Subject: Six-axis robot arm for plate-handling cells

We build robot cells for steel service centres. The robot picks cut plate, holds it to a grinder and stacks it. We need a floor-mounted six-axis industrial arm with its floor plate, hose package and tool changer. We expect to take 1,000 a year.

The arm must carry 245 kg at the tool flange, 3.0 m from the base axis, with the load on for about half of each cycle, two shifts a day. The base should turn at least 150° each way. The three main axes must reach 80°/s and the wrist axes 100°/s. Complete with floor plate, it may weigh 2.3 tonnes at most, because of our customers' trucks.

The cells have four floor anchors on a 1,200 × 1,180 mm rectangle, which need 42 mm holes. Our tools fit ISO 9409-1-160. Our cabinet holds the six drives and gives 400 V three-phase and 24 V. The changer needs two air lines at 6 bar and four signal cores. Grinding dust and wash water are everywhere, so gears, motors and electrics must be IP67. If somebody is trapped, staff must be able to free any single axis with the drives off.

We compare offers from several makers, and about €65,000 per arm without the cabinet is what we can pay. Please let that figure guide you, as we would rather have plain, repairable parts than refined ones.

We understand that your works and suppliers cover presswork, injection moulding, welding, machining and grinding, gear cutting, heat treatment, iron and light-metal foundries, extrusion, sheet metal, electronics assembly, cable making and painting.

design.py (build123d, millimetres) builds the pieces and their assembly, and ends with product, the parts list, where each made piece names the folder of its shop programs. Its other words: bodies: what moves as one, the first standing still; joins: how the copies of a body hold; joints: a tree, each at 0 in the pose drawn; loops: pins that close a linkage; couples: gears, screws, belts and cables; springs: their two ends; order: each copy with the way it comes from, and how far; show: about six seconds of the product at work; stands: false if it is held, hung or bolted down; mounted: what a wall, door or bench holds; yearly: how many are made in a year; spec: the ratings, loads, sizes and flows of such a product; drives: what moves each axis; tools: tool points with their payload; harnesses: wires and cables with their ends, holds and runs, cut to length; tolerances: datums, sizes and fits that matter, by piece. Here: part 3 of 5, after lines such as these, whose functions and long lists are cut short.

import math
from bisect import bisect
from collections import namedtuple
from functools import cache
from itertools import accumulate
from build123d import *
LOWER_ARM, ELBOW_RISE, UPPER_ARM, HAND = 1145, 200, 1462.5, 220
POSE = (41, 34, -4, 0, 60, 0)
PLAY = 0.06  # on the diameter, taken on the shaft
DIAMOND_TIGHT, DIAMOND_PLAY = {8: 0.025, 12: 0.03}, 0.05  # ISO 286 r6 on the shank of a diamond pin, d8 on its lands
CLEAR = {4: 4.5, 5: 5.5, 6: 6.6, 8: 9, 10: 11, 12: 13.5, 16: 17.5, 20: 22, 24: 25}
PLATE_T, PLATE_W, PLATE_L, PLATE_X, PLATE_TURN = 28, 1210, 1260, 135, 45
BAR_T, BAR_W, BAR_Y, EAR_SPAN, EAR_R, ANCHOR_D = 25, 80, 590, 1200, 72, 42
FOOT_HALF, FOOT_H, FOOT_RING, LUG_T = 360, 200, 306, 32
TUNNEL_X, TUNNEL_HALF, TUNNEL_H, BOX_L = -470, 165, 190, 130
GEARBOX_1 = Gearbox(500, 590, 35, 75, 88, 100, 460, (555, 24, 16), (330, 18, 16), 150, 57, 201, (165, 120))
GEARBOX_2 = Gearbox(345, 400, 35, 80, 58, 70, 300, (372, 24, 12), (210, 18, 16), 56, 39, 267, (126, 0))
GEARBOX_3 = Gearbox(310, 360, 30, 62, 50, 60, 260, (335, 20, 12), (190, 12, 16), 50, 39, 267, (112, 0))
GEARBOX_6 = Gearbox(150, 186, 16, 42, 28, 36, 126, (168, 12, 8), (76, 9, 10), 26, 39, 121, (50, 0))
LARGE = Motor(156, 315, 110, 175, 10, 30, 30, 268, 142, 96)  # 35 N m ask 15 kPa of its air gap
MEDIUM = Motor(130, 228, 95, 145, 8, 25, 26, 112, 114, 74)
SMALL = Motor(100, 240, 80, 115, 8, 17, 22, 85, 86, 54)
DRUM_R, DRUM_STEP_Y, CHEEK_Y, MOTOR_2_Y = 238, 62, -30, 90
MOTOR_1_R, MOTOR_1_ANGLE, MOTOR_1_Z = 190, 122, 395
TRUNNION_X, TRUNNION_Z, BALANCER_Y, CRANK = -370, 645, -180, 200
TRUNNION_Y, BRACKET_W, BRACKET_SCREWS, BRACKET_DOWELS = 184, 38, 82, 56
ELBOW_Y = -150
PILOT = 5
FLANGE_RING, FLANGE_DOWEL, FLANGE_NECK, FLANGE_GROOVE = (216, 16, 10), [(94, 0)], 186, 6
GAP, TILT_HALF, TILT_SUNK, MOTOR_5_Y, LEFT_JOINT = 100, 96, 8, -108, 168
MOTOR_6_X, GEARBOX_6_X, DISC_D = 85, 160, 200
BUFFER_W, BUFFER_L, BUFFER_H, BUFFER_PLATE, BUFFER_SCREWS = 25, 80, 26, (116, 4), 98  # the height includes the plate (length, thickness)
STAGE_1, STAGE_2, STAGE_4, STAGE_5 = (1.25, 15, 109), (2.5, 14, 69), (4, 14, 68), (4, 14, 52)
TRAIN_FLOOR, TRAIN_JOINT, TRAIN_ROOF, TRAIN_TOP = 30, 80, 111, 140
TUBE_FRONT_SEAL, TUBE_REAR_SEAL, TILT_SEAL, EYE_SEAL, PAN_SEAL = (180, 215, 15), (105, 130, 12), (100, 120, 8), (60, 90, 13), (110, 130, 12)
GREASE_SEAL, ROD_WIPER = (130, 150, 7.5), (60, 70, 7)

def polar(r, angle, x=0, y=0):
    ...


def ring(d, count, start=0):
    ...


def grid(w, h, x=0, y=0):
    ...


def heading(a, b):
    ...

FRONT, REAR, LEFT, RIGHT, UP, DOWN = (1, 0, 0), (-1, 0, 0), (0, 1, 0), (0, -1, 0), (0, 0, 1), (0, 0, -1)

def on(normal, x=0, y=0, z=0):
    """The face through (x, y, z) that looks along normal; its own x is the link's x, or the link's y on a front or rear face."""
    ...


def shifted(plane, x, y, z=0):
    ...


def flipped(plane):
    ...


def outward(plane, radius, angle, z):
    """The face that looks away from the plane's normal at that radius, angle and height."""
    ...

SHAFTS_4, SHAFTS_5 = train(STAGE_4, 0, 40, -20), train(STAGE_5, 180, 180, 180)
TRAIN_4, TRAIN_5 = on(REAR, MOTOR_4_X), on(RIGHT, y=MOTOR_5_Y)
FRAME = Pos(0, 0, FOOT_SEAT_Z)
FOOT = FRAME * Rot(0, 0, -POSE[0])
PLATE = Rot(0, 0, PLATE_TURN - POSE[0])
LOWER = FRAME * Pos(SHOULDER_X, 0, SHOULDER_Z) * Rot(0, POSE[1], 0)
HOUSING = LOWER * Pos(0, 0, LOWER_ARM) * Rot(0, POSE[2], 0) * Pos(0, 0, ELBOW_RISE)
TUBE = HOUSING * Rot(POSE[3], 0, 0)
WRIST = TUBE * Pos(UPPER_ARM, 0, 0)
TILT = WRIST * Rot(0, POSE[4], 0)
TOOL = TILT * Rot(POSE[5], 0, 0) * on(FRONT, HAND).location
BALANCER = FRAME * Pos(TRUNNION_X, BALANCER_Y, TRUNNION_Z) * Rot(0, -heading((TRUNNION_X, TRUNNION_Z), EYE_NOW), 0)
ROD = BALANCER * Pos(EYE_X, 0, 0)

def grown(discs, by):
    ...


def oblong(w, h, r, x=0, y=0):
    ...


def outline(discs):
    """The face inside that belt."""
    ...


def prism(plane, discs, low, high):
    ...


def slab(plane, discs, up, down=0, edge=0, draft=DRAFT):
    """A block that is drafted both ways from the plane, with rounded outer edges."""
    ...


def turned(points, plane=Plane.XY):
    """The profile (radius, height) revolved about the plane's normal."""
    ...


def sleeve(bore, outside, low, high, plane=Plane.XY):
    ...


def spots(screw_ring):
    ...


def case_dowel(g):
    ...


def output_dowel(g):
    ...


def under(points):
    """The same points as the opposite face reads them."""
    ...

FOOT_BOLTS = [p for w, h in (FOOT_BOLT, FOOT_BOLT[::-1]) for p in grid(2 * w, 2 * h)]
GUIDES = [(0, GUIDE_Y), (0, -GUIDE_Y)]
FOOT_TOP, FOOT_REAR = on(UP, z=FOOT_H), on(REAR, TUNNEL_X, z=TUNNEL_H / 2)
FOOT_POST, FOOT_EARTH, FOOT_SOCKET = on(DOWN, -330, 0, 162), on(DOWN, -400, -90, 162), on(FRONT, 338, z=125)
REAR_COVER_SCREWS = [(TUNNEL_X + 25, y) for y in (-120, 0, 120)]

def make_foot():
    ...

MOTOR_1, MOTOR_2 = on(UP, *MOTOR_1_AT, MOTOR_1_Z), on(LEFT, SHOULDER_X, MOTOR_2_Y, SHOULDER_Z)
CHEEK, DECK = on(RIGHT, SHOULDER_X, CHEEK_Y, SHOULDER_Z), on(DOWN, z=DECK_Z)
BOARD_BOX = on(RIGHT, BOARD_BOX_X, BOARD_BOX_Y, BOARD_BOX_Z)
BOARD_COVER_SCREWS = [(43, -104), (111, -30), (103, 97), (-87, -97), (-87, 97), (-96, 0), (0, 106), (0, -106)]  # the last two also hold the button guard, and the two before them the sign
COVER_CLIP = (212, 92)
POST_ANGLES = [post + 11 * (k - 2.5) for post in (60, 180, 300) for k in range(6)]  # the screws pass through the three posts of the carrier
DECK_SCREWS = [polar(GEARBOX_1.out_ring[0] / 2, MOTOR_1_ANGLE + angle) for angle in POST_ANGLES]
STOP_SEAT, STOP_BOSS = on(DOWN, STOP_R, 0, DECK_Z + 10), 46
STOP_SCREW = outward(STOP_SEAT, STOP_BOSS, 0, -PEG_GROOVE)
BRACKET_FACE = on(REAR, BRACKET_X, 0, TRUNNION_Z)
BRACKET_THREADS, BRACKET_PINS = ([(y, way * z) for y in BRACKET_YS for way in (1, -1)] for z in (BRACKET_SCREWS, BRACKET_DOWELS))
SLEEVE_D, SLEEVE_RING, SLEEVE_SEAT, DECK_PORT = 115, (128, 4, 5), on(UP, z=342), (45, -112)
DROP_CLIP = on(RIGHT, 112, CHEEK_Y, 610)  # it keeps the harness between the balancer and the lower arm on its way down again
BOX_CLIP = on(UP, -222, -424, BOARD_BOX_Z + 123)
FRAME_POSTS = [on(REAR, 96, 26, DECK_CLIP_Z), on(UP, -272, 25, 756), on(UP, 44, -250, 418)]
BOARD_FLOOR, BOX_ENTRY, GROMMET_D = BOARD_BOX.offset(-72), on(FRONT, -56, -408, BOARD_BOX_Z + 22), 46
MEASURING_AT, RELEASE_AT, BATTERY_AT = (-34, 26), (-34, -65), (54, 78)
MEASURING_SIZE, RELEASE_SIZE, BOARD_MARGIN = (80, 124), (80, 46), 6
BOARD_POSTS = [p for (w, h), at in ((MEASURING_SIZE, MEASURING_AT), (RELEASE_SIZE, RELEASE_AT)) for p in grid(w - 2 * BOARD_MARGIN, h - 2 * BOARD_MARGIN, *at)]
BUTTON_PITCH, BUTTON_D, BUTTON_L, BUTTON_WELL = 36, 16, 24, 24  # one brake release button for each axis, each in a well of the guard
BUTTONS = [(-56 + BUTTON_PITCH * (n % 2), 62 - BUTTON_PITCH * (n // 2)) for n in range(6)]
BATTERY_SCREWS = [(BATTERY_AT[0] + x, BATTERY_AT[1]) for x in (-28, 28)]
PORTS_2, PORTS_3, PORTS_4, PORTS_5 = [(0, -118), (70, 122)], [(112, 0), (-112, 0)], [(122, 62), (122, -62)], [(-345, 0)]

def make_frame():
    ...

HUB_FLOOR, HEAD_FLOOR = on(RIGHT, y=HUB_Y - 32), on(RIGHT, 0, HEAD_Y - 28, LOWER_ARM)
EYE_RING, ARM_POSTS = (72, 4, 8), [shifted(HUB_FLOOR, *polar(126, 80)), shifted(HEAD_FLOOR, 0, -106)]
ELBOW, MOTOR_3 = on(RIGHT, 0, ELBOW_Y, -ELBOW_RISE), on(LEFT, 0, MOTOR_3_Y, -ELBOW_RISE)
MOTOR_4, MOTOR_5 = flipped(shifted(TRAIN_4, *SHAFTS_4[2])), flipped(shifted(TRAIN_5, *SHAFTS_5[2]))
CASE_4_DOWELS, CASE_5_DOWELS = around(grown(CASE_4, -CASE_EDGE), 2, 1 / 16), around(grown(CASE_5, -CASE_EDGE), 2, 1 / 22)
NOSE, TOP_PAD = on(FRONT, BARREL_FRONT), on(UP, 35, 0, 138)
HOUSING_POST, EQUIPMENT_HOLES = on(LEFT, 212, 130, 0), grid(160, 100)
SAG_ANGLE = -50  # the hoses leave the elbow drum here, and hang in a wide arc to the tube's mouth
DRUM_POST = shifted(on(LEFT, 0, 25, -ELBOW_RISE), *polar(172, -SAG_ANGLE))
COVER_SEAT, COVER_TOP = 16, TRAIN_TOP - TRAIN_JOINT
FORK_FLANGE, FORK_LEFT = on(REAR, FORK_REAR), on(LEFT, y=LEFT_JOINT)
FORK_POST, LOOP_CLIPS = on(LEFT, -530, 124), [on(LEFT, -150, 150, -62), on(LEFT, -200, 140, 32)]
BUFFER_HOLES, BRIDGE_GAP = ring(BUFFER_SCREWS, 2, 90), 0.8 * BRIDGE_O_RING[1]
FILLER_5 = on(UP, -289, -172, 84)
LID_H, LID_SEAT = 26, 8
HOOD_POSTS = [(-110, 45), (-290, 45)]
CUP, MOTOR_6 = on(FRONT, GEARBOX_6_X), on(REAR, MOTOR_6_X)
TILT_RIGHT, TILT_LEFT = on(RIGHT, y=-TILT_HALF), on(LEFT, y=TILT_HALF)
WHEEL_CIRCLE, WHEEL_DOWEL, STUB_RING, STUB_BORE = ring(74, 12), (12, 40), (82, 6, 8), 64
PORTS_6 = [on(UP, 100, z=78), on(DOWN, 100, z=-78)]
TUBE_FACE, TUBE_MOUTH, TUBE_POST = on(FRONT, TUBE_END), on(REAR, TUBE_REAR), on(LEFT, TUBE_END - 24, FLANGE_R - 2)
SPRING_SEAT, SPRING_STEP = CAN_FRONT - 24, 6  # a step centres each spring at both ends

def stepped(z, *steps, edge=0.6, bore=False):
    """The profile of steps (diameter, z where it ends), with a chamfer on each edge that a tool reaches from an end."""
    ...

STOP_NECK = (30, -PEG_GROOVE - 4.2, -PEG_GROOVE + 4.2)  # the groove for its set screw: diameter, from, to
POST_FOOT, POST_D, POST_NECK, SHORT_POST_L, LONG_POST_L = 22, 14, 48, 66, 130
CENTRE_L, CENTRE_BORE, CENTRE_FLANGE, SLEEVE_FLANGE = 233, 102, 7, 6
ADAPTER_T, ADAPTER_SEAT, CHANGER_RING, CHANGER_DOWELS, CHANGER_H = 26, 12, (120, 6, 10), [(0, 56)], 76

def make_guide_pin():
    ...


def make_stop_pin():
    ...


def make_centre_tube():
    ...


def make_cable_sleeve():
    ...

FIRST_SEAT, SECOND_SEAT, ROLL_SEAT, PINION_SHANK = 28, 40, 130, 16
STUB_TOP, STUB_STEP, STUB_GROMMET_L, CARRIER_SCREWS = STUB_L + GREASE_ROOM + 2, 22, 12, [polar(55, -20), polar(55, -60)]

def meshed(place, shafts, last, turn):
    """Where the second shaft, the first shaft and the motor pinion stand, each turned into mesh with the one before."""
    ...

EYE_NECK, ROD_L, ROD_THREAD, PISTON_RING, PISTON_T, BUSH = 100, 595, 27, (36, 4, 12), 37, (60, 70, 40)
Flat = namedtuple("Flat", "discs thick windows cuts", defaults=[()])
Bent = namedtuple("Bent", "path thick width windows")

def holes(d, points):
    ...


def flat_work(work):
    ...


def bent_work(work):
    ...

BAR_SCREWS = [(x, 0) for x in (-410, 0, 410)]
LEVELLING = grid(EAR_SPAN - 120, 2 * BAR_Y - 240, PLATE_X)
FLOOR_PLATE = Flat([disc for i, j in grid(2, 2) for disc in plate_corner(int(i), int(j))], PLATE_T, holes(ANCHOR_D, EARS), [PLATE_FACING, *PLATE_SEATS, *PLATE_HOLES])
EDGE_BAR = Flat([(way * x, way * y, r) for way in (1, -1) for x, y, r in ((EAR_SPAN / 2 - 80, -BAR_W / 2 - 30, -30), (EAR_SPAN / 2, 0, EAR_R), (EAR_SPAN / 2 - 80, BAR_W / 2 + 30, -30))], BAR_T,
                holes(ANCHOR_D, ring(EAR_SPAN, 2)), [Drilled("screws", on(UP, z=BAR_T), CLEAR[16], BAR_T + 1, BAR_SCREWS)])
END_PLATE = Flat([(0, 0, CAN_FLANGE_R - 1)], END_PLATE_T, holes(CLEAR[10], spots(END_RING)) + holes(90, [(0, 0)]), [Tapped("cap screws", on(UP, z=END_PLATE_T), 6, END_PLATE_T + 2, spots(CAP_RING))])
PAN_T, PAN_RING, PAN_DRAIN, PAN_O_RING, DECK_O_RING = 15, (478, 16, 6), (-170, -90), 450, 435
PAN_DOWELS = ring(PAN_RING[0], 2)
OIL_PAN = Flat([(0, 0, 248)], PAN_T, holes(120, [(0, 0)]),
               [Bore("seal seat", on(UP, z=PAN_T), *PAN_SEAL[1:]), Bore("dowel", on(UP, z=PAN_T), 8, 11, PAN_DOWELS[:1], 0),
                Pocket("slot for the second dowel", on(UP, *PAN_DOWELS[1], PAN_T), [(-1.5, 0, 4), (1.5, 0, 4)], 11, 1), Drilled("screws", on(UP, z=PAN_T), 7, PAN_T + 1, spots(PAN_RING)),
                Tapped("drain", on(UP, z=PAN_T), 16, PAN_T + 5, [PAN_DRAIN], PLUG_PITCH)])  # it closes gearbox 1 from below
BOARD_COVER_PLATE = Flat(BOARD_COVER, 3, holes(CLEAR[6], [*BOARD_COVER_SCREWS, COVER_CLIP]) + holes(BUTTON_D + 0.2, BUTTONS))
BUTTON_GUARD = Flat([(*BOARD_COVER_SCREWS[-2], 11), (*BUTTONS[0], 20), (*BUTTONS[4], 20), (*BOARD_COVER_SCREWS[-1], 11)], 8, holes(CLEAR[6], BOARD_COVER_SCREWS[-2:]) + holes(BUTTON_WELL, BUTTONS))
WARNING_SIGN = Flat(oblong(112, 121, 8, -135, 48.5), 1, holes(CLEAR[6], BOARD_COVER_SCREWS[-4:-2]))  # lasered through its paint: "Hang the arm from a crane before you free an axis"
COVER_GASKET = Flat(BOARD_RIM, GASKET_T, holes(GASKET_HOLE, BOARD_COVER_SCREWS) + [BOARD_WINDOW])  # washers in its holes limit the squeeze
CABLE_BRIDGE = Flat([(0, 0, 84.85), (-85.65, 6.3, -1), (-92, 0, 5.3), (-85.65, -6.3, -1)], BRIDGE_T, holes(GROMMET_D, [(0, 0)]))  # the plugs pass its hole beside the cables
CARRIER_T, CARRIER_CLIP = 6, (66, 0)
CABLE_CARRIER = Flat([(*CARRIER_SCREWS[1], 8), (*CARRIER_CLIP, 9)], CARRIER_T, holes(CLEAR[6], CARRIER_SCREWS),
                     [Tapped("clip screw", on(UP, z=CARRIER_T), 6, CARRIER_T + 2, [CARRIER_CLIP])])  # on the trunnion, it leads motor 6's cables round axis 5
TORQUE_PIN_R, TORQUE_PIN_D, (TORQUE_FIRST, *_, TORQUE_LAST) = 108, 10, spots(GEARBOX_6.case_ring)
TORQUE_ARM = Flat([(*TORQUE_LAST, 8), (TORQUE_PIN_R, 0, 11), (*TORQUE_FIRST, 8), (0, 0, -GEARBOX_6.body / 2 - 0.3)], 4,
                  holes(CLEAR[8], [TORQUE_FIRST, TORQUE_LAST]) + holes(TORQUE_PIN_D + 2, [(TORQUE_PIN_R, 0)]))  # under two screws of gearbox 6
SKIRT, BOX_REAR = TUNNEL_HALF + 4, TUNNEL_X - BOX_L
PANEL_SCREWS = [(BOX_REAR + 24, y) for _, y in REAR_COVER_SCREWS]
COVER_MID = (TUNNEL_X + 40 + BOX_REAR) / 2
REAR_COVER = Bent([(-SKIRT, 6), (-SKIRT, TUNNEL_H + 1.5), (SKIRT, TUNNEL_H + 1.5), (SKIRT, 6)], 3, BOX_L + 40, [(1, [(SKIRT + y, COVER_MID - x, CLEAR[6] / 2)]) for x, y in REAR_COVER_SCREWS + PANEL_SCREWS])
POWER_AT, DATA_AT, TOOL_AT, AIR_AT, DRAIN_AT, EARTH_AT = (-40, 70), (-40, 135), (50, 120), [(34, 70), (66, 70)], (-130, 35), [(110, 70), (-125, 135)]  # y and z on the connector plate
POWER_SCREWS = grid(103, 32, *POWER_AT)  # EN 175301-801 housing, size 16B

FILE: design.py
CONNECTOR_PLATE = Bent([(1.5, 6), (1.5, TUNNEL_H - 1.5), (38, TUNNEL_H - 1.5)], 3, 2 * SKIRT - 10,
                       [(0, [(z - 6, y, d / 2)]) for d, at in ((25.5, [DATA_AT, TOOL_AT]), (20.5, [*AIR_AT, DRAIN_AT]), (CLEAR[6], EARTH_AT), (CLEAR[4], POWER_SCREWS)) for y, z in at]
                       + [(0, oblong(36, 86, 3, POWER_AT[1] - 6, POWER_AT[0]))] + [(1, [(x - BOX_REAR - 1.5, y, CLEAR[6] / 2)]) for x, y in PANEL_SCREWS])
ELBOW_SEAT, WING_X, WING_DROP = Pos(112, 0) * Rot(0, 0, -90), 82, 30  # the wing leans down towards the lower arm's head, in line with the hoses
ELBOW_CLIP, MOTOR_CLIP = Pos(WING_X, 0, 2) * Rot(0, WING_DROP, 0) * Pos(22, 6, 2), on(FRONT, 63.5, 0, 70)
ELBOW_BRACKET = Bent([(-68, 2), (WING_X, 2), polar(42, -WING_DROP, WING_X, 2)], 4, 100, [(0, [(68 + y, -32, CLEAR[12] / 2)]) for _, y in EQUIPMENT_HOLES[:2]] + [(1, [(22, 6, CLEAR[6] / 2)])])
MOTOR_BRACKET = Bent([(-40, 3), (60.5, 3), (60.5, 110)], 6, 40, [(leg, [(x, 0, CLEAR[6] / 2)]) for leg, x in ((0, 15), (0, 65), (1, 67))])
HOOD_HALF, HOOD_X = 66, -200
WRIST_HOOD = Bent([(-HOOD_HALF, 6), (-HOOD_HALF, SHORT_POST_L + 1), (HOOD_HALF, SHORT_POST_L + 1), (HOOD_HALF, 6)], 2, 280, [(1, [(HOOD_HALF + y, HOOD_X - x, CLEAR[6] / 2)]) for x, y in HOOD_POSTS])
BOARD_T, BOARD_LIFT = 1.6, 10
MEASURING_PLUGS, PEG_EDGE, PEG_SPAN = (42, 13, -29), 4.58, 28.72  # Micro-Fit 3.0 headers and their pegs
MEASURING_PEGS = [MEASURING_PLUGS[0], *(y + way * PEG_SPAN / 2 for y in MEASURING_PLUGS[1:] for way in (1, -1))]
MEASURING_BOARD, RELEASE_BOARD = (Flat(oblong(w, h, 3), BOARD_T, holes(4.3, grid(w - 2 * BOARD_MARGIN, h - 2 * BOARD_MARGIN)) + holes(3, [(w / 2 - PEG_EDGE, y) for y in pegs]))
                                  for (w, h), pegs in ((MEASURING_SIZE, MEASURING_PEGS), (RELEASE_SIZE, [0])))


def make_floor_plate():
    return flat_work(FLOOR_PLATE)


def make_edge_bar():
    return flat_work(EDGE_BAR)


def make_end_plate():
    return flat_work(END_PLATE)


def make_oil_pan():
    return flat_work(OIL_PAN)


def make_board_cover():
    return flat_work(BOARD_COVER_PLATE)


def make_button_guard():
    return flat_work(BUTTON_GUARD)


def make_warning_sign():
    return flat_work(WARNING_SIGN)


def make_cover_gasket():
    return flat_work(COVER_GASKET)


def make_cable_bridge():
    return flat_work(CABLE_BRIDGE)


def make_cable_carrier():
    return flat_work(CABLE_CARRIER)


def make_torque_arm():
    return flat_work(TORQUE_ARM)


def make_measurement_board():
    return flat_work(MEASURING_BOARD)


def make_brake_release_board():
    return flat_work(RELEASE_BOARD)


def make_rear_cover():
    return bent_work(REAR_COVER)


def make_connector_plate():
    return bent_work(CONNECTOR_PLATE)


def make_elbow_bracket():
    return bent_work(ELBOW_BRACKET)


def make_motor_bracket():
    return bent_work(MOTOR_BRACKET)


def make_wrist_hood():
    return bent_work(WRIST_HOOD)


# ---------------------------------------------------------------- Bought: servo motors with brake and resolver

MOTOR_FLANGE, MOTOR_LID = 14, 26
FLOORED = (Align.CENTER, Align.CENTER, Align.MIN)


def rod(d, low, high, at=((0, 0),), mode=Mode.ADD):
    """Cylinders along z, on the piece that is being built."""
    add([Solid.make_cylinder(d / 2, high - low, Plane((x, y, low))) for x, y in at], mode=mode)


def revolved(*points):
    with BuildPart() as piece:
        add(turned(points))
    return piece.part


def hoop(bore, outside, low, high):
    return revolved((bore / 2, low), (outside / 2, low), (outside / 2, high), (bore / 2, high))


def motor_outline(m):
    """A square whose corners are cut back to free the flange screws."""
    flat = m.side / 2 - 5
    corner = (m.circle / 2 - m.screw - 6) * math.sqrt(2) - flat
    return [(*polar(math.hypot(flat, corner), turn + heading((0, 0), (flat, way * corner))), 5) for turn in range(0, 360, 90) for way in (-1, 1)]


def sockets(m):
    """Mouths of the power and the resolver socket, with their plugs' sizes."""
    return [((m.side / 2 + 8, 17, m.plug_z), 28), ((m.side / 2 + 8, -17, m.plug_z), 15)] if m is LARGE else [((m.side / 2 + 2, 10, m.plug_z), 21), ((m.side / 2 + 2, -13, m.plug_z), 15)]


def make_motor_case(m):
    with BuildPart() as case:
        extrude(outline(oblong(m.side, m.side, 13)), MOTOR_FLANGE, UP)
        extrude(outline(motor_outline(m)), m.length - MOTOR_LID, UP)
        add([prism(on(UP), oblong(6, 5, 2, m.side / 2, y * m.side), 24, 0.62 * m.length).rotate(Axis.Z, turn) for turn in (90, 180, 270) for y in (-0.12, 0, 0.12)], mode=Mode.SUBTRACT)
        add(turned([(0, -4), (m.pilot / 2 - 1, -4), (m.pilot / 2 - PLAY / 2, -3), (m.pilot / 2 - PLAY / 2, 0), (0, 0)]))
        add(prism(on(FRONT, z=m.plug_z), oblong(0.42 * m.side + 6, 36, 4), 0.4 * m.side, sockets(m)[0][0][0]))
        add(sleeve(m.pilot + 3, m.pilot + 9, 0, 1.6), mode=Mode.SUBTRACT)
        rod(m.stator, 20, 0.58 * m.length, mode=Mode.SUBTRACT)
        rod(0.7 * m.side, 0.58 * m.length + 14, m.length, mode=Mode.SUBTRACT)
        rod(2 * m.shaft, -4, m.length, mode=Mode.SUBTRACT)
        rod(CLEAR[m.screw], 0, MOTOR_FLANGE, ring(m.circle, 4, 45), Mode.SUBTRACT)
        add([sleeve(d - 6, d + 0.6, -12.5, 0, on(FRONT, *mouth)) for mouth, d in sockets(m)], mode=Mode.SUBTRACT)
    return case.part


def make_motor_lid(m):
    with BuildPart() as lid:
        add(slab(on(UP, z=m.length - MOTOR_LID), grown(motor_outline(m), 1), MOTOR_LID, edge=4))
        rod(0.7 * m.side, m.length - MOTOR_LID, m.length - 14, mode=Mode.SUBTRACT)
        add([sleeve(7, 10, -4, 0, on(UP, *p, m.length)) for p in ring(0.8 * m.side, 4)], mode=Mode.SUBTRACT)
        if m is LARGE:
            rod(6, m.length - 12, m.length, ring(50, 2, 90), Mode.SUBTRACT)
    return lid.part


def make_stator(m):
    low, high, bore, outside = 23, 0.58 * m.length - 3, m.bore / 2, m.stator / 2
    return revolved((bore, low + 16), (bore + 2, low, 3), (outside - 3, low, 3), (outside, low + 16), (outside, high - 16), (outside - 3, high, 3), (bore + 2, high, 3), (bore, high - 16))


def make_rotor(m):
    with BuildPart() as rotor:
        with BuildSketch(Plane.XY.offset(39)):
            RegularPolygon(m.bore / 2 - 0.8, 10)
        extrude(amount=0.58 * m.length - 58)
        rod(m.shaft, -m.reach, 0.8 * m.length)
        rod(m.shaft + 5, 20, 0.58 * m.length)
        rod(12, 0, m.length - MOTOR_LID)
        if m is MEDIUM:
            add(sleeve(0, PINION_SHANK, -m.reach, -6) - prism(Plane.XY, oblong(10, 20, 1, PINION_SHANK / 2 + 4.05), 2 - m.reach, 0), mode=Mode.SUBTRACT)
        else:
            add(prism(on(FRONT), [(0, 5 - m.reach, 3), (0, -10, 3)], 0, m.shaft / 2 + 2.5))
        rod(*shaft_thread(m), mode=Mode.SUBTRACT)
    return rotor.part


def shaft_thread(m):
    return (5, -6, 12) if m is MEDIUM else (8 if m is LARGE else 5, -m.reach, 18 - m.reach)


def brake_z(m):
    return 0.58 * m.length + 14


def make_brake(m):
    r, bore, z, high = 0.35 * m.side, m.shaft / 2 + 4, brake_z(m), 0.8 * m.length
    return revolved((bore, z), (r, z), (r, high), (bore, high), (bore, z + 12.3), (r - 6, z + 12.3), (r - 6, z + 5.7), (bore, z + 5.7))


def make_brake_disc(m):
    return hoop(m.shaft, 0.7 * m.side - 14, brake_z(m) + 6, brake_z(m) + 12)


def make_resolver(m):
    return hoop(31, 55, 0.8 * m.length, 0.8 * m.length + 20)


def make_resolver_rotor(m):
    return hoop(12, 30, 0.8 * m.length, 0.8 * m.length + 18)


def make_motor_bearing(m):
    return hoop(m.shaft + PLAY, 2 * m.shaft, 0, 14)


# ---------------------------------------------------------------- Bought: cycloidal gearboxes

def level(g, share):
    return round(share * (g.back + g.front) - g.back)


def crank_circle(g):
    return g.body * (0.56 if g is GEARBOX_1 else 0.48)


def sun_d(g):
    return 184 if g is GEARBOX_1 else round(0.14 * g.body)


def carrier_posts(g, play=0):
    radius, half, width = (g.out_ring[0] / 2, 28, 30) if g is GEARBOX_1 else (0.26 * g.body, 12, 0.14 * g.body)
    arcs = [Edge.make_three_point_arc(*(polar(radius, turn + k * half) for k in (-1, 0, 1))) for turn in (60, 180, 300)]
    return [Face(Wire([arc]).offset_2d(width / 2 + play)) for arc in arcs]

def make_gearbox_case(g):
    r, seat, pins = g.body / 2 - round(g.body / 5000, 2), 0.44 * g.body, 0.42 * g.body
    with BuildPart() as case:
        add(turned([(seat, -g.back), (r - 1, -g.back), (r, 1 - g.back), (r, -12), (r - 2.4, -12), (r - 2.4, -8), (r, -8), (r, 0), (g.flange / 2, 0), (g.flange / 2, g.thick), (r, g.thick), (r, g.front), (seat, g.front),
                    (seat, level(g, 0.7)), (pins, level(g, 0.7)), (pins, level(g, 0.28)), (seat, level(g, 0.28))]))
        rod(0.02 * g.body, level(g, 0.28), level(g, 0.7), ring(2 * pins, g.lobes + 1, 2))
        rod(CLEAR[g.case_ring[2]], 0, g.thick, spots(g.case_ring), Mode.SUBTRACT)
        rod(8, 0, g.thick, case_dowel(g), Mode.SUBTRACT)
        if g is GEARBOX_1:
            rod(PAN_RING[2], -g.back, PAN_THREAD - g.back, spots(PAN_RING), Mode.SUBTRACT)
            rod(8, -g.back, 11 - g.back, PAN_DOWELS, Mode.SUBTRACT)
            add(sleeve(PAN_O_RING - 1, PAN_O_RING + 7, -g.back, 2.4 - g.back), mode=Mode.SUBTRACT)
    return case.part


def make_carrier(g):
    with BuildPart() as carrier:
        extrude([Pos(0, 0, level(g, 0.2)) * post for post in carrier_posts(g)], level(g, 0.8) - level(g, 0.2), UP)
        rod(0.78 * g.body, level(g, 0.13), level(g, 0.28))
        add(turned([(0, level(g, 0.7)), (0.39 * g.body, level(g, 0.7)), (0.39 * g.body, g.front + 1), (g.hub / 2 - PLAY / 2, g.front + 1), (g.hub / 2 - PLAY / 2, g.out - 1), (g.hub / 2 - 1, g.out), (0, g.out)]))
        rod(g.bore, -g.back, g.out if g is GEARBOX_1 else level(g, 0.8), mode=Mode.SUBTRACT)
        rod(0.08 * g.body, -g.back, level(g, 0.76), ring(crank_circle(g), 3), Mode.SUBTRACT)
        rod(8, g.out - 11, g.out, output_dowel(g), Mode.SUBTRACT)
        if g is GEARBOX_1:
            rod(CLEAR[16], -g.back, g.out, [polar(g.out_ring[0] / 2, angle) for angle in POST_ANGLES], Mode.SUBTRACT)
            add(sleeve(DECK_O_RING - 1, DECK_O_RING + 7, g.out - 2.4, g.out), mode=Mode.SUBTRACT)
        else:
            rod(g.out_ring[2], g.out - carrier_thread(g), g.out, spots(g.out_ring), Mode.SUBTRACT)
    return carrier.part


def carrier_thread(g):
    return g.out_ring[2] + 11


def make_cycloid_disc(g):
    crest, step = 0.41 * g.body - 1.5, 360 / g.lobes
    lobes = [Edge.make_three_point_arc(polar(crest - 0.012 * g.body, k * step), polar(crest, (k + 0.5) * step), polar(crest - 0.012 * g.body, (k + 1) * step)) for k in range(g.lobes)]
    windows = [*carrier_posts(g, 2), outline([(0, 0, g.bore / 2 + 2)]), *(outline([(*p, 0.06 * g.body)]) for p in ring(crank_circle(g), 3))]
    with BuildPart() as disc:
        extrude(Face(Wire(lobes), [window.outer_wire() for window in windows]), level(g, 0.48) - level(g, 0.32) - 1, UP)
    return disc.part


def discs_in(g):
    return [Pos(1, 0, level(g, 0.32)), Pos(-1, 0, level(g, 0.48))]


def make_crank(g):
    thick = level(g, 0.48) - level(g, 0.32)
    with BuildPart() as crank:
        rod(0.08 * g.body, level(g, 0.02), level(g, 0.76))
        rod(crank_circle(g) - sun_d(g) - 1, level(g, 0.02), level(g, 0.1))
        for x, _, z in (place.position for place in discs_in(g)):
            rod(0.12 * g.body, z, z + thick, [(x, 0)])
    return crank.part


INPUT_1_D, INPUT_SEAT, PAN_THREAD = 98, 6, 13


def make_centre_gear():
    g, crown = GEARBOX_1, MOTOR_1_R - INPUT_1_D / 2 - 0.5
    return revolved((58, level(g, 0.02)), (sun_d(g) / 2, level(g, 0.02)), (sun_d(g) / 2, level(g, 0.1)), (g.bore / 2, level(g, 0.1)), (g.bore / 2, g.out + 4), (crown, g.out + 4), (crown, g.out + 24), (58, g.out + 24))


def make_input_gear(m, d, low, high):
    """It sits on the motor's key; its teeth lie between low and high under the motor's flange."""
    with BuildPart() as gear:
        rod(m.shaft + 14, -low, -6)
        rod(d, -high, -low)
        rod(m.shaft, -m.reach, 0, mode=Mode.SUBTRACT)
        add(prism(Plane.XY, oblong(m.shaft / 2 + 3, 6.1, 0.2, m.shaft / 4 + 1.5), -m.reach, 0), mode=Mode.SUBTRACT)
        rod(CLEAR[shaft_thread(m)[0]], -high, 0, mode=Mode.SUBTRACT)
        rod(shaft_thread(m)[0] + 6, -high, -m.reach - INPUT_SEAT, mode=Mode.SUBTRACT)
    return gear.part


def make_main_bearing(g):
    return hoop(0.78 * g.body + PLAY, 0.88 * g.body, 0, level(g, 0.28) - level(g, 0.13))


def make_gearbox_seal(g):
    return make_lip_seal((0.78 * g.body, 0.88 * g.body, round(0.1 * (g.back + g.front))), g.body / 200)


# ---------------------------------------------------------------- Bought: bearings, seals, screws and fittings

HEADS = {4: (7, 3), 5: (8.5, 4), 6: (10, 5), 8: (13, 6), 10: (16, 8), 12: (18, 10), 16: (24, 14)}  # ISO 4762: head, key


@cache
def make_inner_ring(size):
    r, wall, w = size[0] / 2, (size[1] - size[0]) / 2, size[2]
    lip, rollers = r + 0.3 * wall, r + 0.74 * wall - PLAY / 2
    return revolved((r, 0.8), (r + 0.8, 0), (lip, 0), (lip, 3), (rollers, 3), (rollers, w - 3), (lip, w - 3), (lip, w), (r + 0.8, w), (r, w - 0.8))


@cache
def make_outer_ring(size):
    r, wall, w = size[1] / 2, (size[1] - size[0]) / 2, size[2]
    race, lip = r - 0.26 * wall, r - 0.36 * wall
    return revolved((lip, 0), (r - 0.8, 0), (r, 0.8), (r, w - 0.8), (r - 0.8, w), (lip, w), (lip, w - 2.95), (race, w - 2.95), (race, 2.95), (lip, 2.95))


@cache
def make_lip_seal(size, grip=1):
    r, outside, w = size[0] / 2, size[1] / 2, size[2]
    lip = r - grip  # drawn free: the shaft widens it
    return revolved((r + 1, 0), (outside - 0.6, 0), (outside, 0.6), (outside, w), (outside - 2, w), (outside - 2, 2), (r + 3, 2), (r + 3, w - 1), (lip, w - 1), (lip, w - 3))


@cache
def make_o_ring(bore, cord):
    with BuildPart() as o_ring:
        Torus((bore + cord) / 2, cord / 2)
    return o_ring.part


@cache
def make_screw(d, length, head=None):
    across, key, high = head or (*HEADS[d], d)
    with BuildPart() as screw:
        add(turned([(0, -length), (d / 2 - 0.5, -length), (d / 2, 0.5 - length), (d / 2, 0), (across / 2, 0), (across / 2, 0.9 * high), (across / 2 - 0.1 * high, high), (0, high)]))
        with BuildSketch(Plane.XY.offset(high)):
            RegularPolygon(key / 2, 6, major_radius=False)
        extrude(amount=-0.55 * d, mode=Mode.SUBTRACT)
    return screw.part


def make_foot_bolt():
    with BuildPart() as bolt:
        with BuildSketch():
            RegularPolygon(18, 6, major_radius=False)
        extrude(amount=15)
        rod(24, -60, 0)
    return bolt.part


def make_board_spacer():
    with BuildPart() as spacer:
        with BuildSketch():
            RegularPolygon(3.5, 6, major_radius=False)
        extrude(amount=BOARD_LIFT)
        rod(4, -6, 0)
        rod(4, 2, BOARD_LIFT, mode=Mode.SUBTRACT)
    return spacer.part


@cache
def make_dowel(d, length):
    return revolved((0, 0), *stepped(0, (d, length), edge=d / 10), (0, length))


@cache
def make_diamond_pin(d, length):
    """Its round half is pressed in. The other keeps two lands on y, so it sets the angle and leaves the distance along x free by 0.2 each way."""
    land, r = d / 16, d / 2
    with BuildPart() as pin:
        add(revolved((0, 0), *stepped(0, (d + DIAMOND_TIGHT[d], length / 2 - 0.5), (d - DIAMOND_PLAY, length), edge=d / 10), (0, length)))
        with BuildSketch(Plane.XY.offset(length / 2 - 0.5)):
            Circle(d)
            Polygon((0.65 * r, 0), (land, r), (-land, r), (-0.65 * r, 0), (-land, -r), (land, -r), align=None, mode=Mode.SUBTRACT)
        extrude(amount=length, mode=Mode.SUBTRACT)
    return pin.part


@cache
def make_key(width, high, length):
    with BuildPart() as key:
        with BuildSketch():
            SlotOverall(length - 0.2, width - 0.04)
        extrude(amount=high)
    return key.part


@cache
def make_nut(d):
    across, hexagon, high = {4: (7, 3.2, 5), 6: (10, 5.2, 7)}[d]  # ISO 10511
    with BuildPart() as nut:
        with BuildSketch():
            RegularPolygon(across / 2, 6, major_radius=False)
        extrude(amount=hexagon)
        rod(across - 0.6, 0, high)
        rod(d, 0, high, mode=Mode.SUBTRACT)
    return nut.part


def make_lock_nut(d, outside, width):
    with BuildPart() as nut:
        add(turned([(d / 2, 0), (outside / 2 - 6, 0), (outside / 2, 4), (outside / 2, width), (d / 2, width)]))
        with PolarLocations(outside / 2, 4):
            Box(10, 12, 2 * width, mode=Mode.SUBTRACT)
    return nut.part


def make_damper(d, high, stud_d):
    return revolved((0, -16), (stud_d / 2, -16), (stud_d / 2, 0), (d / 2, 0), (d / 2, high, 3), (0, high))


def make_wrist_damper():
    with BuildPart() as damper:
        extrude(outline(oblong(BUFFER_W, BUFFER_PLATE[0], 5)), BUFFER_PLATE[1], UP)
        extrude(outline(oblong(BUFFER_W, BUFFER_L, 4)), BUFFER_H, UP)
        fillet(damper.edges().group_by(Axis.Z)[-1], 2)
        rod(CLEAR[6], 0, BUFFER_PLATE[1], BUFFER_HOLES, Mode.SUBTRACT)
    return damper.part


def make_set_screw(d, length):
    with BuildPart() as screw:
        rod(d, -length, 0)
        with BuildSketch():
            RegularPolygon(d / 4, 6, major_radius=False)
        extrude(amount=-d / 2, mode=Mode.SUBTRACT)
    return screw.part


def make_shear_screw(d, length):
    """As it stays once its hexagon has sheared off: with a smooth cone that no key or spanner grips."""
    return revolved((0, -length), (d / 2 - 0.5, -length), (d / 2, 0.5 - length), (d / 2, 0), (0.85 * d, 0), (0.6 * d, 0.6 * d), (0, 0.6 * d))


def make_fitting(d, length, across, high):
    """A vent or a grease nipple: a hexagon on a threaded end."""
    with BuildPart() as fitting:
        with BuildSketch():
            RegularPolygon(across / 2, 6, major_radius=False)
        extrude(amount=high)
        rod(d, -length, 0)
        rod(d / 3, -length, high, mode=Mode.SUBTRACT)
    return fitting.part


DRAIN_DROP, DRAIN_REACH = 14, 28


def make_drain_elbow():
    with BuildPart() as elbow:
        rod(16, 0, 12)
        rod(22, -24, 0)
        add(sleeve(0, 17, 0, DRAIN_REACH, on(REAR, z=-DRAIN_DROP)))
        rod(9, -19, 12, mode=Mode.SUBTRACT)
        add(sleeve(0, 7, 0, DRAIN_REACH, on(REAR, z=-DRAIN_DROP)), mode=Mode.SUBTRACT)
    return elbow.part


def make_rod_wiper():
    r, outside, w = ROD_WIPER[0] / 2, ROD_WIPER[1] / 2, ROD_WIPER[2]
    return revolved((r + 1, 0), (outside, 0), (outside, w), (r + 2.5, w), (r + 0.4, w + 3), (r - 0.6, w + 3), (r - 0.6, w + 2), (r + 1, w - 2))


def make_grommet(d, bore, length):
    free = d / 2 + 0.09 * (d - bore)  # the hole squeezes its wall by 15 %
    return revolved((bore / 2, -length), (d / 2 - 0.5, -length), (free, 4 - length), (free, 0), (d / 2 + 4, 0), (d / 2 + 4, 4), (bore / 2, 4, 2))


STUB_CABLES = [(0, mouth[1]) for mouth, _ in sockets(SMALL)]


def make_trunnion_grommet():
    """Its holes stand over the plugs of motor 6. It is drawn free: the bore squeezes it onto both cables."""
    r = STUB_BORE / 2
    with BuildPart() as grommet:
        add(turned([(0, 0), (r - 0.5, 0), (r + 2, 5), (r + 2, STUB_GROMMET_L - 2), (r - 0.5, STUB_GROMMET_L), (0, STUB_GROMMET_L)]))
        rod(7, 0, STUB_GROMMET_L, STUB_CABLES, Mode.SUBTRACT)
    return grommet.part


CLIP_T, CLIP_W, CLIP_REACH = 2, 15, 12


def make_clip(d):
    """Its screw stands on the origin, and the bundle runs along y."""
    with BuildPart() as clip:
        extrude(outline(oblong(d / 2 + CLIP_REACH + 7, CLIP_W, 2, (d / 2 + CLIP_REACH - 7) / 2)), CLIP_T / 2, both=True)
        add(sleeve(d, d + 2 * CLIP_T - 0.4, -CLIP_W / 2 - 1, CLIP_W / 2 + 1, on(LEFT, d / 2 + CLIP_REACH, z=(d + CLIP_T) / 2 + 0.1)))
        rod(CLEAR[6], -CLIP_T, CLIP_T, mode=Mode.SUBTRACT)
    return clip.part


def make_brake_button():
    """Its flat cap lies flush in the bezel."""
    return revolved((0, -BUTTON_L), (7, -BUTTON_L), (7, -12), (BUTTON_D / 2, -12), (BUTTON_D / 2, 0), (9, 0), (9, 0.8), (8, 1.8), (6.2, 1.8), (6.2, 1), (5.8, 1), (5.8, 1.8), (0, 1.8))


def make_battery():
    with BuildPart() as battery:
        Box(66, 20, 2, align=FLOORED)
        Box(44, 20, 18, align=FLOORED)
        rod(CLEAR[4], 0, 2, ring(56, 2), Mode.SUBTRACT)
    return battery.part


POWER_DEPTH = 36  # its sealed rear housing


def make_power_socket():
    with BuildPart() as socket:
        extrude(outline(oblong(113, 44, 4)), 4, UP)
        extrude(outline(oblong(93, 43, 5)), 28, UP)
        extrude(outline(oblong(84, 34, 3)), POWER_DEPTH, DOWN)
        extrude(Pos(0, 0, 12) * outline(oblong(86, 36, 3)), 16, UP, mode=Mode.SUBTRACT)
        rod(2.5, 12, 24, [(6.4 * (i - 4.5), 7 * (j - 1.5)) for i in range(10) for j in range(4)])
        add([prism(Plane.XY, oblong(2, 10, 0.5, x), 12, 27) for x in (-36, 36)])  # the earth contacts make first and break last
        rod(CLEAR[4], 0, 4, grid(103, 32), Mode.SUBTRACT)
    return socket.part


def make_bulkhead(d):
    """A round socket or air coupling that a nut holds in the panel."""
    return revolved((0, -16), (d / 2, -16), (d / 2, 0), (d / 2 + 4, 0), (d / 2 + 4, 4), (d / 2 - 1, 4), (d / 2 - 1, 22), (d / 2 - 3, 22), (d / 2 - 3, 6), (0, 6))


def make_panel_nut(d):
    with BuildPart() as nut:
        with BuildSketch():
            RegularPolygon(d / 2 + 2.5, 6, major_radius=False)
            Circle(d / 2, mode=Mode.SUBTRACT)
        extrude(amount=5)
    return nut.part


# The changer turns in a swivel ring, which hands air, signals and earth over axis 6; the torque arm holds the ring's pin
INLET_X, INLET_Z, SWIVEL_NECK, SWIVEL_H, COUPLER_L = 150, 17, 70, 32, 130
CHANGER_R, CHANGER_SEAT, MODULE_REACH, MODULE_Z = 102, 39, 142, 70  # the modules lie low, so that they pass the fork with axis 5 at either end
CHANGER, COUPLER = TOOL * Pos(0, 0, ADAPTER_T), WRIST * Pos(-60, 243.4, -17.5)


def make_cord_coupler():
    with BuildPart() as coupler:
        add([sleeve(0, 31, -COUPLER_L / 2, 0, on(FRONT)), prism(on(FRONT), oblong(32, 62, 8), -COUPLER_L, -COUPLER_L / 2)])
    return coupler.part


def make_swivel_ring():
    with BuildPart() as swivel:
        add(turned([(SWIVEL_NECK, 0.5), (92, 0.5), (92, 14), (CHANGER_R - 2, 22), (CHANGER_R - 2, SWIVEL_H - PLAY), (SWIVEL_NECK, SWIVEL_H - PLAY)]))
        add([prism(on(FRONT, z=INLET_Z), oblong(44, 26, 4), 84, 124), sleeve(0, 25, 120, INLET_X, on(FRONT, z=INLET_Z))])
        rod(TORQUE_PIN_D, GEARBOX_6_X + GEARBOX_6.thick - HAND - ADAPTER_T - 1, INLET_Z, [(TORQUE_PIN_R, 0)])
    return swivel.part


def make_tool_changer():
    with BuildPart() as changer:
        add(turned([(0, -5), (40 - PLAY / 2, -5), (40 - PLAY / 2, 0), (SWIVEL_NECK - PLAY / 2, 0), (SWIVEL_NECK - PLAY / 2, SWIVEL_H), (CHANGER_R, SWIVEL_H, 2), (CHANGER_R, CHANGER_H, 2), (36, CHANGER_H), (36, CHANGER_H + 22), (30, CHANGER_H + 30), (0, CHANGER_H + 30)]))
        for angle in (90, 180, 270):  # signal, valve and air modules
            side = outward(Plane.XY, MODULE_REACH, angle, MODULE_Z)
            add([prism(side, oblong(36, 72, 5), CHANGER_R - MODULE_REACH - 10, 0), prism(side, oblong(30, 56, 5, -18), CHANGER_R - MODULE_REACH - 10, -14)])
            add([sleeve(6, 14, -3, 0, shifted(side, 0, y)) for y in (-20, 0, 20)], mode=Mode.SUBTRACT)
        add([prism(outward(Plane.XY, CHANGER_R, angle, 52), oblong(16, 24, 2), -4, 11) for angle in (135, 225)])  # air elbows
        rod(14, CHANGER_H, CHANGER_H + 24, ring(144, 2, 90))
        rod(CLEAR[10], 0, CHANGER_H, ring(*CHANGER_RING[:2]), Mode.SUBTRACT)
        rod(18, CHANGER_SEAT, CHANGER_H, ring(*CHANGER_RING[:2]), Mode.SUBTRACT)
        rod(12, 0, 13, CHANGER_DOWELS, Mode.SUBTRACT)
    return changer.part


# ---------------------------------------------------------------- Assembly

def at(link, plane, points=((0, 0),), z=0):
    return [link * plane.location * Pos(x, y, z) for x, y in points]


def copies(piece, places):
    return [place * piece for place in places]


OVER, WASHER_T, PLUG = Rot(180, 0, 0), 1.6, (16, 12, (21, 8, 3))
PAN = FOOT * Pos(0, 0, FOOT_H - GEARBOX_1.back - PAN_T)
PANEL, ROD_END = on(REAR, BOX_REAR), on(REAR, -EYE_NECK - ROD_L)
BARS = [PLATE * Pos(PLATE_X, y, PLATE_T) for y in (-BAR_Y, BAR_Y)]
CASES = [FOOT * FOOT_TOP.location, FRAME * CHEEK.location, HOUSING * ELBOW.location, TILT * CUP.location]
CARRIERS = [FRAME * FOOT_TOP.location * Rot(0, 0, MOTOR_1_ANGLE), LOWER * on(RIGHT, y=CHEEK_Y).location, LOWER * on(RIGHT, 0, ELBOW_Y, LOWER_ARM).location, TOOL * Pos(0, 0, GEARBOX_6_X - HAND)]
LARGE_AT = [FRAME * MOTOR_1.location, FRAME * MOTOR_2.location * Rot(0, 0, 180), HOUSING * MOTOR_3.location]
MEDIUM_AT = [HOUSING * MOTOR_4.location * Rot(0, 0, -90), WRIST * MOTOR_5.location * Rot(0, 0, 180)]
SMALL_AT = [TILT * MOTOR_6.location]
SECOND_SHAFTS, FIRST_SHAFTS, PINIONS = zip(meshed(HOUSING * TRAIN_4.location, SHAFTS_4, STAGE_4, -POSE[3]), meshed(WRIST * TRAIN_5.location, SHAFTS_5, STAGE_5, -POSE[4]))
MEDIUM_ROTORS = [place * OVER for place in PINIONS]
COVER_4, COVER_5 = HOUSING * TRAIN_4.offset(TRAIN_JOINT).location, WRIST * TRAIN_5.offset(TRAIN_JOINT).location
# Beside a pilot or a round dowel stands a diamond pin, with its relief towards that
COVER_PINS = [(COVER_4, *CASE_4_DOWELS), (COVER_5, *CASE_5_DOWELS)]
DIAMOND_PINS = [*(place * Pos(*b, -10) * Rot(0, 0, heading(a, b)) for place, a, b in COVER_PINS), *at(TUBE, TUBE_FACE, FLANGE_DOWEL, -10), *at(WRIST, FORK_FLANGE, FLANGE_DOWEL, -10),
                *(place * Rot(0, 0, 90) for place in at(FRAME, BRACKET_FACE, BRACKET_PINS[1::2], -10))]
BRACKETS = [FRAME * on(side, TRUNNION_X, BALANCER_Y, TRUNNION_Z).offset(-TRUNNION_Y).location for side in (RIGHT, LEFT)]
EYE_SIDES, CHEEKS = ([link * on(side).location for side in (RIGHT, LEFT)] for link in (ROD, WRIST))
MOTOR_3_TAIL = LARGE_AT[2] * Pos(0, 0, LARGE.length) * Rot(0, 0, 90)
SPRING_PLACES = [BALANCER * on(REAR, SPRING_SEAT + k * SPRING_STEP).location for k in range(3)]
OIL_PLUGS = [at(FRAME, SLEEVE_SEAT, [DECK_PORT]), at(FRAME, MOTOR_2, PORTS_2), at(HOUSING, MOTOR_3, PORTS_3), at(COVER_4, on(UP), PORTS_4, COVER_TOP - 1), at(COVER_5, on(UP), PORTS_5, COVER_TOP - 1),
             *(at(TILT, port) for port in PORTS_6), at(WRIST, FILLER_5)]
SHORT_POSTS = [FRAME * FRAME_POSTS[0].location, LOWER * ARM_POSTS[1].location, TUBE * TUBE_POST.location, WRIST * FORK_POST.location, *at(WRIST, FORK_LEFT, HOOD_POSTS, LID_H - 1)]
LONG_POSTS = [FOOT * FOOT_POST.location, FRAME * FRAME_POSTS[1].location, LOWER * ARM_POSTS[0].location, HOUSING * HOUSING_POST.location, FRAME * FRAME_POSTS[2].location, HOUSING * DRUM_POST.location]
NECK, STUB = WRIST * FORK_FLANGE.offset(-PILOT).location, TILT * TILT_LEFT.offset(-TILT_SUNK).location
SHORT_ENDS, LONG_ENDS = ([place * Pos(0, 0, length) for place in places] for places, length in ((SHORT_POSTS, SHORT_POST_L), (LONG_POSTS, LONG_POST_L)))

# Clips: body, seat, whether they hang back beside their post, and their sizes; two on one screw lie on opposite sides of it
CLIPS = {"foot": ("base", LONG_ENDS[0] * Rot(0, 0, 90), True, 28, 20), "deck": ("frame", SHORT_ENDS[0] * Rot(0, 0, 180), False, 28, 20),
         "drop": ("frame", FRAME * DROP_CLIP.location * Rot(0, 0, 180), False, 25), "shoulder": ("frame", LONG_ENDS[4], True, 25),
         "left": ("frame", LONG_ENDS[1] * Rot(0, 0, 90), True, 20), "right": ("frame", FRAME * BOX_CLIP.location * Rot(0, 0, -105), False, 20),
         "cover": ("frame", FRAME * BOARD_BOX.location * Pos(*COVER_CLIP, WASHER_T + 3) * Rot(0, 0, 90), False, 20),
         "hub": ("lower arm", LONG_ENDS[2], True, 25, 20), "head": ("lower arm", SHORT_ENDS[1], False, 25, 20),
         "elbow": ("arm housing", HOUSING * TOP_PAD.location * ELBOW_SEAT * ELBOW_CLIP * Rot(0, 0, 75), False, 25, 20), "side": ("arm housing", LONG_ENDS[3], True, 25, 20),
         "tail": ("arm housing", MOTOR_3_TAIL * MOTOR_CLIP.location * Rot(0, 0, -90), False, 20), "drum": ("arm housing", LONG_ENDS[5] * Rot(0, 0, -SAG_ANGLE), True, 20),
         "carrier": ("tilt", STUB * Pos(*CARRIER_CLIP, STUB_TOP + CARRIER_T), False, 14),
         **{name: ("upper arm", WRIST * seat.location * Rot(0, 0, 90), False, 14) for name, seat in zip(("loop", "cheek"), LOOP_CLIPS)},
         **{name: ("upper arm", SHORT_ENDS[k] * Rot(0, 0, -90), name != "fork", d) for name, k, d in (("tube", 2, 39), ("fork", 3, 39), ("lid", 5, 39), ("hood", 4, 31))}}
BOLTED_CLIPS = {"elbow": ELBOW_BRACKET, "tail": MOTOR_BRACKET, "cover": BOARD_COVER_PLATE}
SCREWED_CLIPS = [name for name in CLIPS if name not in (*BOLTED_CLIPS, "carrier", "lid", "hood")]
CLIP_TOPS, CLIP_PLACES, CLIP_COPIES = {}, {}, {}
for name, (_, seat, hanging, *sizes) in CLIPS.items():
    CLIP_TOPS[name] = seat * Pos(0, 0, CLIP_T * len(sizes))
    for k, d in enumerate(sizes):
        CLIP_PLACES.setdefault(d, []).append(seat * Pos(0, 0, CLIP_T * (k + 0.5)) * Rot(0, 0, 180 * k) * Rot(180 * hanging, 0, 0))
        CLIP_COPIES.setdefault(name, []).append((f"Cable clip {d}-{len(CLIP_PLACES[d])}", CLIP_PLACES[d][-1], d))

if __name__ == "__main__":
    assembly = Compound(children=[
        PLATE * make_floor_plate(),  # Floor plate-1
        *copies(make_edge_bar(), BARS),  # Edge bar
        *copies(make_screw(16, 50), [p for bar in BARS for p in at(bar, on(UP), BAR_SCREWS, BAR_T)]),  # Bar screw
        *copies(make_screw(16, 35), at(PLATE, on(UP), LEVELLING, 35)),  # Levelling screw
        *copies(make_guide_pin(), at(FOOT, on(UP), GUIDES)),  # Guide pin
        *copies(make_screw(5, 40), at(FOOT, on(UP), GUIDES, 22)),  # Guide pin screw
        FOOT * make_foot(),  # Foot-1
        *copies(hoop(25, 44, 0, 4), at(FOOT, on(UP), FOOT_BOLTS, LUG_T)),  # Foot washer
        *copies(make_foot_bolt(), at(FOOT, on(UP), FOOT_BOLTS, LUG_T + 4)),  # Foot bolt
        FOOT * Pos(COVER_MID, 0, 0) * Rot(0, 0, 90) * make_rear_cover(),  # Rear cover-1
        FOOT * Pos(BOX_REAR, 0, 0) * make_connector_plate(),  # Connector plate-1
        *copies(make_screw(6, 12), at(FOOT, on(UP), REAR_COVER_SCREWS, TUNNEL_H + 3)),  # Rear cover screw
        *copies(make_screw(6, 16), at(FOOT, on(UP), PANEL_SCREWS, TUNNEL_H + 3)),  # Panel screw
        *copies(make_nut(6), at(FOOT, on(DOWN, z=TUNNEL_H - 3), PANEL_SCREWS)),  # Panel nut
        *copies(make_power_socket(), at(FOOT, PANEL, under([POWER_AT]))),  # Power socket
        *copies(make_screw(4, 16), at(FOOT, PANEL, under(POWER_SCREWS), 4)),  # Socket screw
        *copies(make_nut(4), at(FOOT, flipped(PANEL), POWER_SCREWS, 3)),  # Power socket nut
        *copies(make_bulkhead(25), at(FOOT, PANEL, under([DATA_AT, TOOL_AT]))),  # Signal socket
        *copies(make_panel_nut(25), at(FOOT, PANEL, under([DATA_AT, TOOL_AT]), -8)),  # Socket nut
        *copies(make_bulkhead(20), at(FOOT, PANEL, under(AIR_AT))),  # Air coupling
        *copies(make_bulkhead(20), at(FOOT, PANEL, under([DRAIN_AT]))),  # Drain coupling
        *copies(make_panel_nut(20), at(FOOT, PANEL, under([*AIR_AT, DRAIN_AT]), -8)),  # Coupling nut
        *copies(hoop(6.4, 12, 0, WASHER_T), at(FOOT, flipped(PANEL), EARTH_AT, 3) + at(FOOT, FOOT_EARTH)),  # Earth washer
        *copies(make_screw(6, 16), at(FOOT, flipped(PANEL), EARTH_AT, 3 + WASHER_T)),  # Earth screw
        *copies(make_nut(6), at(FOOT, PANEL, under(EARTH_AT))),  # Earth nut
        *copies(make_screw(6, 10), at(FOOT, FOOT_EARTH, z=WASHER_T)),  # Foot earth screw
        FOOT * FOOT_SOCKET.location * make_screw(*PLUG),  # Calibration plug-1
        PAN * make_oil_pan(),  # Oil pan-1
        *copies(make_dowel(8, 20), at(PAN, on(UP), PAN_DOWELS, PAN_T - 10)),  # Pan dowel
        *copies(make_diamond_pin(8, 20), DIAMOND_PINS),  # Diamond pin
        PAN * Pos(*PAN_DRAIN) * make_drain_elbow(),  # Drain elbow-1
        *copies(make_screw(6, 25), at(PAN, on(DOWN), spots(PAN_RING))),  # Pan screw
        PAN * Pos(0, 0, PAN_T + 1.2) * make_o_ring(PAN_O_RING, 3),  # Pan O-ring-1
        PAN * Pos(0, 0, PAN_T - PAN_SEAL[2]) * make_lip_seal(PAN_SEAL),  # Pan seal-1
        CARRIERS[0] * Pos(0, 0, GEARBOX_1.out - 1.2) * make_o_ring(DECK_O_RING, 3),  # Deck O-ring-1
        FRAME * make_frame(),  # Frame-1
        FRAME * SLEEVE_SEAT.location * make_centre_tube(),  # Centre tube-1
        FRAME * SLEEVE_SEAT.offset(CENTRE_FLANGE).location * make_cable_sleeve(),  # Cable sleeve-1
        *copies(make_screw(5, 20), at(FRAME, SLEEVE_SEAT, spots(SLEEVE_RING), CENTRE_FLANGE + SLEEVE_FLANGE)),  # Sleeve screw
        FRAME * SLEEVE_SEAT.offset(-8).location * make_o_ring(SLEEVE_D - 5, 3),  # Sleeve O-ring-1
        FRAME * STOP_SEAT.location * make_stop_pin(),  # Stop pin-1
        *copies(make_set_screw(8, 30), at(FRAME, STOP_SCREW, z=STOP_NECK[0] / 2 + 30 - STOP_BOSS)),  # Stop pin screw
        *copies(make_board_spacer(), at(FRAME, BOARD_FLOOR, BOARD_POSTS)),  # Board spacer
        *copies(make_measurement_board(), at(FRAME, BOARD_FLOOR, [MEASURING_AT], BOARD_LIFT)),  # Measurement board
        *copies(make_brake_release_board(), at(FRAME, BOARD_FLOOR, [RELEASE_AT], BOARD_LIFT)),  # Brake release board
        *copies(make_screw(4, 8), at(FRAME, BOARD_FLOOR, BOARD_POSTS, BOARD_LIFT + BOARD_T)),  # Board screw
        *copies(make_battery(), at(FRAME, BOARD_FLOOR, [BATTERY_AT])),  # Battery
        *copies(make_screw(4, 8), at(FRAME, BOARD_FLOOR, BATTERY_SCREWS, 2)),  # Battery screw
        FRAME * BOX_ENTRY.location * make_grommet(GROMMET_D, 22, 26),  # Grommet-1
        FRAME * BOARD_BOX.location * make_cover_gasket(),  # Cover gasket-1
        *copies(hoop(6.4, 12, 0, WASHER_T), at(FRAME, BOARD_BOX, BOARD_COVER_SCREWS)),  # Cover washer
        FRAME * BOARD_BOX.offset(WASHER_T).location * make_board_cover(),  # Board cover-1
        *copies(make_screw(6, 12), at(FRAME, BOARD_BOX, BOARD_COVER_SCREWS[:-4], WASHER_T + 3)),  # Board cover screw
        FRAME * BOARD_BOX.offset(WASHER_T + 3).location * make_warning_sign(),  # Warning sign-1
        *copies(make_screw(6, 16), at(FRAME, BOARD_BOX, BOARD_COVER_SCREWS[-4:-2], WASHER_T + 3 + WARNING_SIGN.thick)),  # Sign screw
        *copies(make_brake_button(), at(FRAME, BOARD_BOX, BUTTONS, WASHER_T + 3)),  # Brake button
        *copies(make_panel_nut(BUTTON_D), at(FRAME, BOARD_BOX, BUTTONS, WASHER_T - 5)),  # Button nut
        FRAME * BOARD_BOX.offset(WASHER_T + 3).location * make_button_guard(),  # Button guard-1
        *copies(make_screw(6, 20), at(FRAME, BOARD_BOX, BOARD_COVER_SCREWS[-2:], WASHER_T + 3 + BUTTON_GUARD.thick)),  # Guard screw
        CASES[0] * make_gearbox_case(GEARBOX_1),  # Gearbox 1 case-1

        CARRIERS[0] * make_carrier(GEARBOX_1),  # Gearbox 1 carrier-1
        *copies(make_cycloid_disc(GEARBOX_1), [CARRIERS[0] * p for p in discs_in(GEARBOX_1)]),  # Gearbox 1 disc
        *copies(make_crank(GEARBOX_1), at(CARRIERS[0], on(UP), ring(crank_circle(GEARBOX_1), 3))),  # Gearbox 1 crank
        *copies(make_main_bearing(GEARBOX_1), [CASES[0] * Pos(0, 0, level(GEARBOX_1, share)) for share in (0.13, 0.7)]),  # Gearbox 1 bearing
        CASES[0] * Pos(0, 0, GEARBOX_1.front) * OVER * make_gearbox_seal(GEARBOX_1),  # Gearbox 1 seal-1
        CASES[0] * Pos(0, 0, -10) * make_o_ring(GEARBOX_1.body - 5, 3),  # Gearbox 1 O-ring-1
        *copies(make_screw(16, 60), at(CASES[0], on(UP), spots(GEARBOX_1.case_ring), GEARBOX_1.thick)),  # Gearbox 1 case screw
        *copies(make_screw(16, 180), at(FRAME, on(DOWN, z=FOOT_H + level(GEARBOX_1, 0.13)), under(DECK_SCREWS))),  # Gearbox 1 output screw
        CASES[1] * make_gearbox_case(GEARBOX_2),  # Gearbox 2 case-1
        CARRIERS[1] * make_carrier(GEARBOX_2),  # Gearbox 2 carrier-1
        *copies(make_cycloid_disc(GEARBOX_2), [CARRIERS[1] * p for p in discs_in(GEARBOX_2)]),  # Gearbox 2 disc
        *copies(make_crank(GEARBOX_2), at(CARRIERS[1], on(UP), ring(crank_circle(GEARBOX_2), 3))),  # Gearbox 2 crank
        *copies(make_main_bearing(GEARBOX_2), [CASES[1] * Pos(0, 0, level(GEARBOX_2, share)) for share in (0.13, 0.7)]),  # Gearbox 2 bearing
        CASES[1] * Pos(0, 0, GEARBOX_2.front) * OVER * make_gearbox_seal(GEARBOX_2),  # Gearbox 2 seal-1
        CASES[1] * Pos(0, 0, -10) * make_o_ring(GEARBOX_2.body - 5, 3),  # Gearbox 2 O-ring-1
        *copies(make_screw(12, 55), at(CASES[1], on(UP), spots(GEARBOX_2.case_ring), GEARBOX_2.thick)),  # Gearbox 2 case screw
        *copies(make_screw(16, 55), at(LOWER, HUB_FLOOR, spots(GEARBOX_2.out_ring))),  # Gearbox 2 output screw
        CASES[2] * make_gearbox_case(GEARBOX_3),  # Gearbox 3 case-1
        CARRIERS[2] * make_carrier(GEARBOX_3),  # Gearbox 3 carrier-1
        *copies(make_cycloid_disc(GEARBOX_3), [CARRIERS[2] * p for p in discs_in(GEARBOX_3)]),  # Gearbox 3 disc
        *copies(make_crank(GEARBOX_3), at(CARRIERS[2], on(UP), ring(crank_circle(GEARBOX_3), 3))),  # Gearbox 3 crank
        *copies(make_main_bearing(GEARBOX_3), [CASES[2] * Pos(0, 0, level(GEARBOX_3, share)) for share in (0.13, 0.7)]),  # Gearbox 3 bearing
        CASES[2] * Pos(0, 0, GEARBOX_3.front) * OVER * make_gearbox_seal(GEARBOX_3),  # Gearbox 3 seal-1
        CASES[2] * Pos(0, 0, -10) * make_o_ring(GEARBOX_3.body - 5, 3),  # Gearbox 3 O-ring-1
        *copies(make_screw(12, 50), at(CASES[2], on(UP), spots(GEARBOX_3.case_ring), GEARBOX_3.thick)),  # Gearbox 3 case screw
        *copies(make_screw(16, 50), at(LOWER, HEAD_FLOOR, spots(GEARBOX_3.out_ring))),  # Gearbox 3 output screw
        CASES[3] * make_gearbox_case(GEARBOX_6),  # Gearbox 6 case-1
        CARRIERS[3] * make_carrier(GEARBOX_6),  # Gearbox 6 carrier-1
        *copies(make_cycloid_disc(GEARBOX_6), [CARRIERS[3] * p for p in discs_in(GEARBOX_6)]),  # Gearbox 6 disc
        *copies(make_crank(GEARBOX_6), at(CARRIERS[3], on(UP), ring(crank_circle(GEARBOX_6), 3))),  # Gearbox 6 crank
        *copies(make_main_bearing(GEARBOX_6), [CASES[3] * Pos(0, 0, level(GEARBOX_6, share)) for share in (0.13, 0.7)]),  # Gearbox 6 bearing
        CASES[3] * Pos(0, 0, GEARBOX_6.front) * OVER * make_gearbox_seal(GEARBOX_6),  # Gearbox 6 seal-1
        CASES[3] * Pos(0, 0, -10) * make_o_ring(GEARBOX_6.body - 5, 3),  # Gearbox 6 O-ring-1
        *copies(make_screw(8, 30), [CASES[3] * Pos(*p, GEARBOX_6.thick + TORQUE_ARM.thick * (p in (TORQUE_FIRST, TORQUE_LAST))) for p in spots(GEARBOX_6.case_ring)]),  # Gearbox 6 case screw
        CASES[3] * Pos(0, 0, GEARBOX_6.thick) * make_torque_arm(),  # Torque arm-1
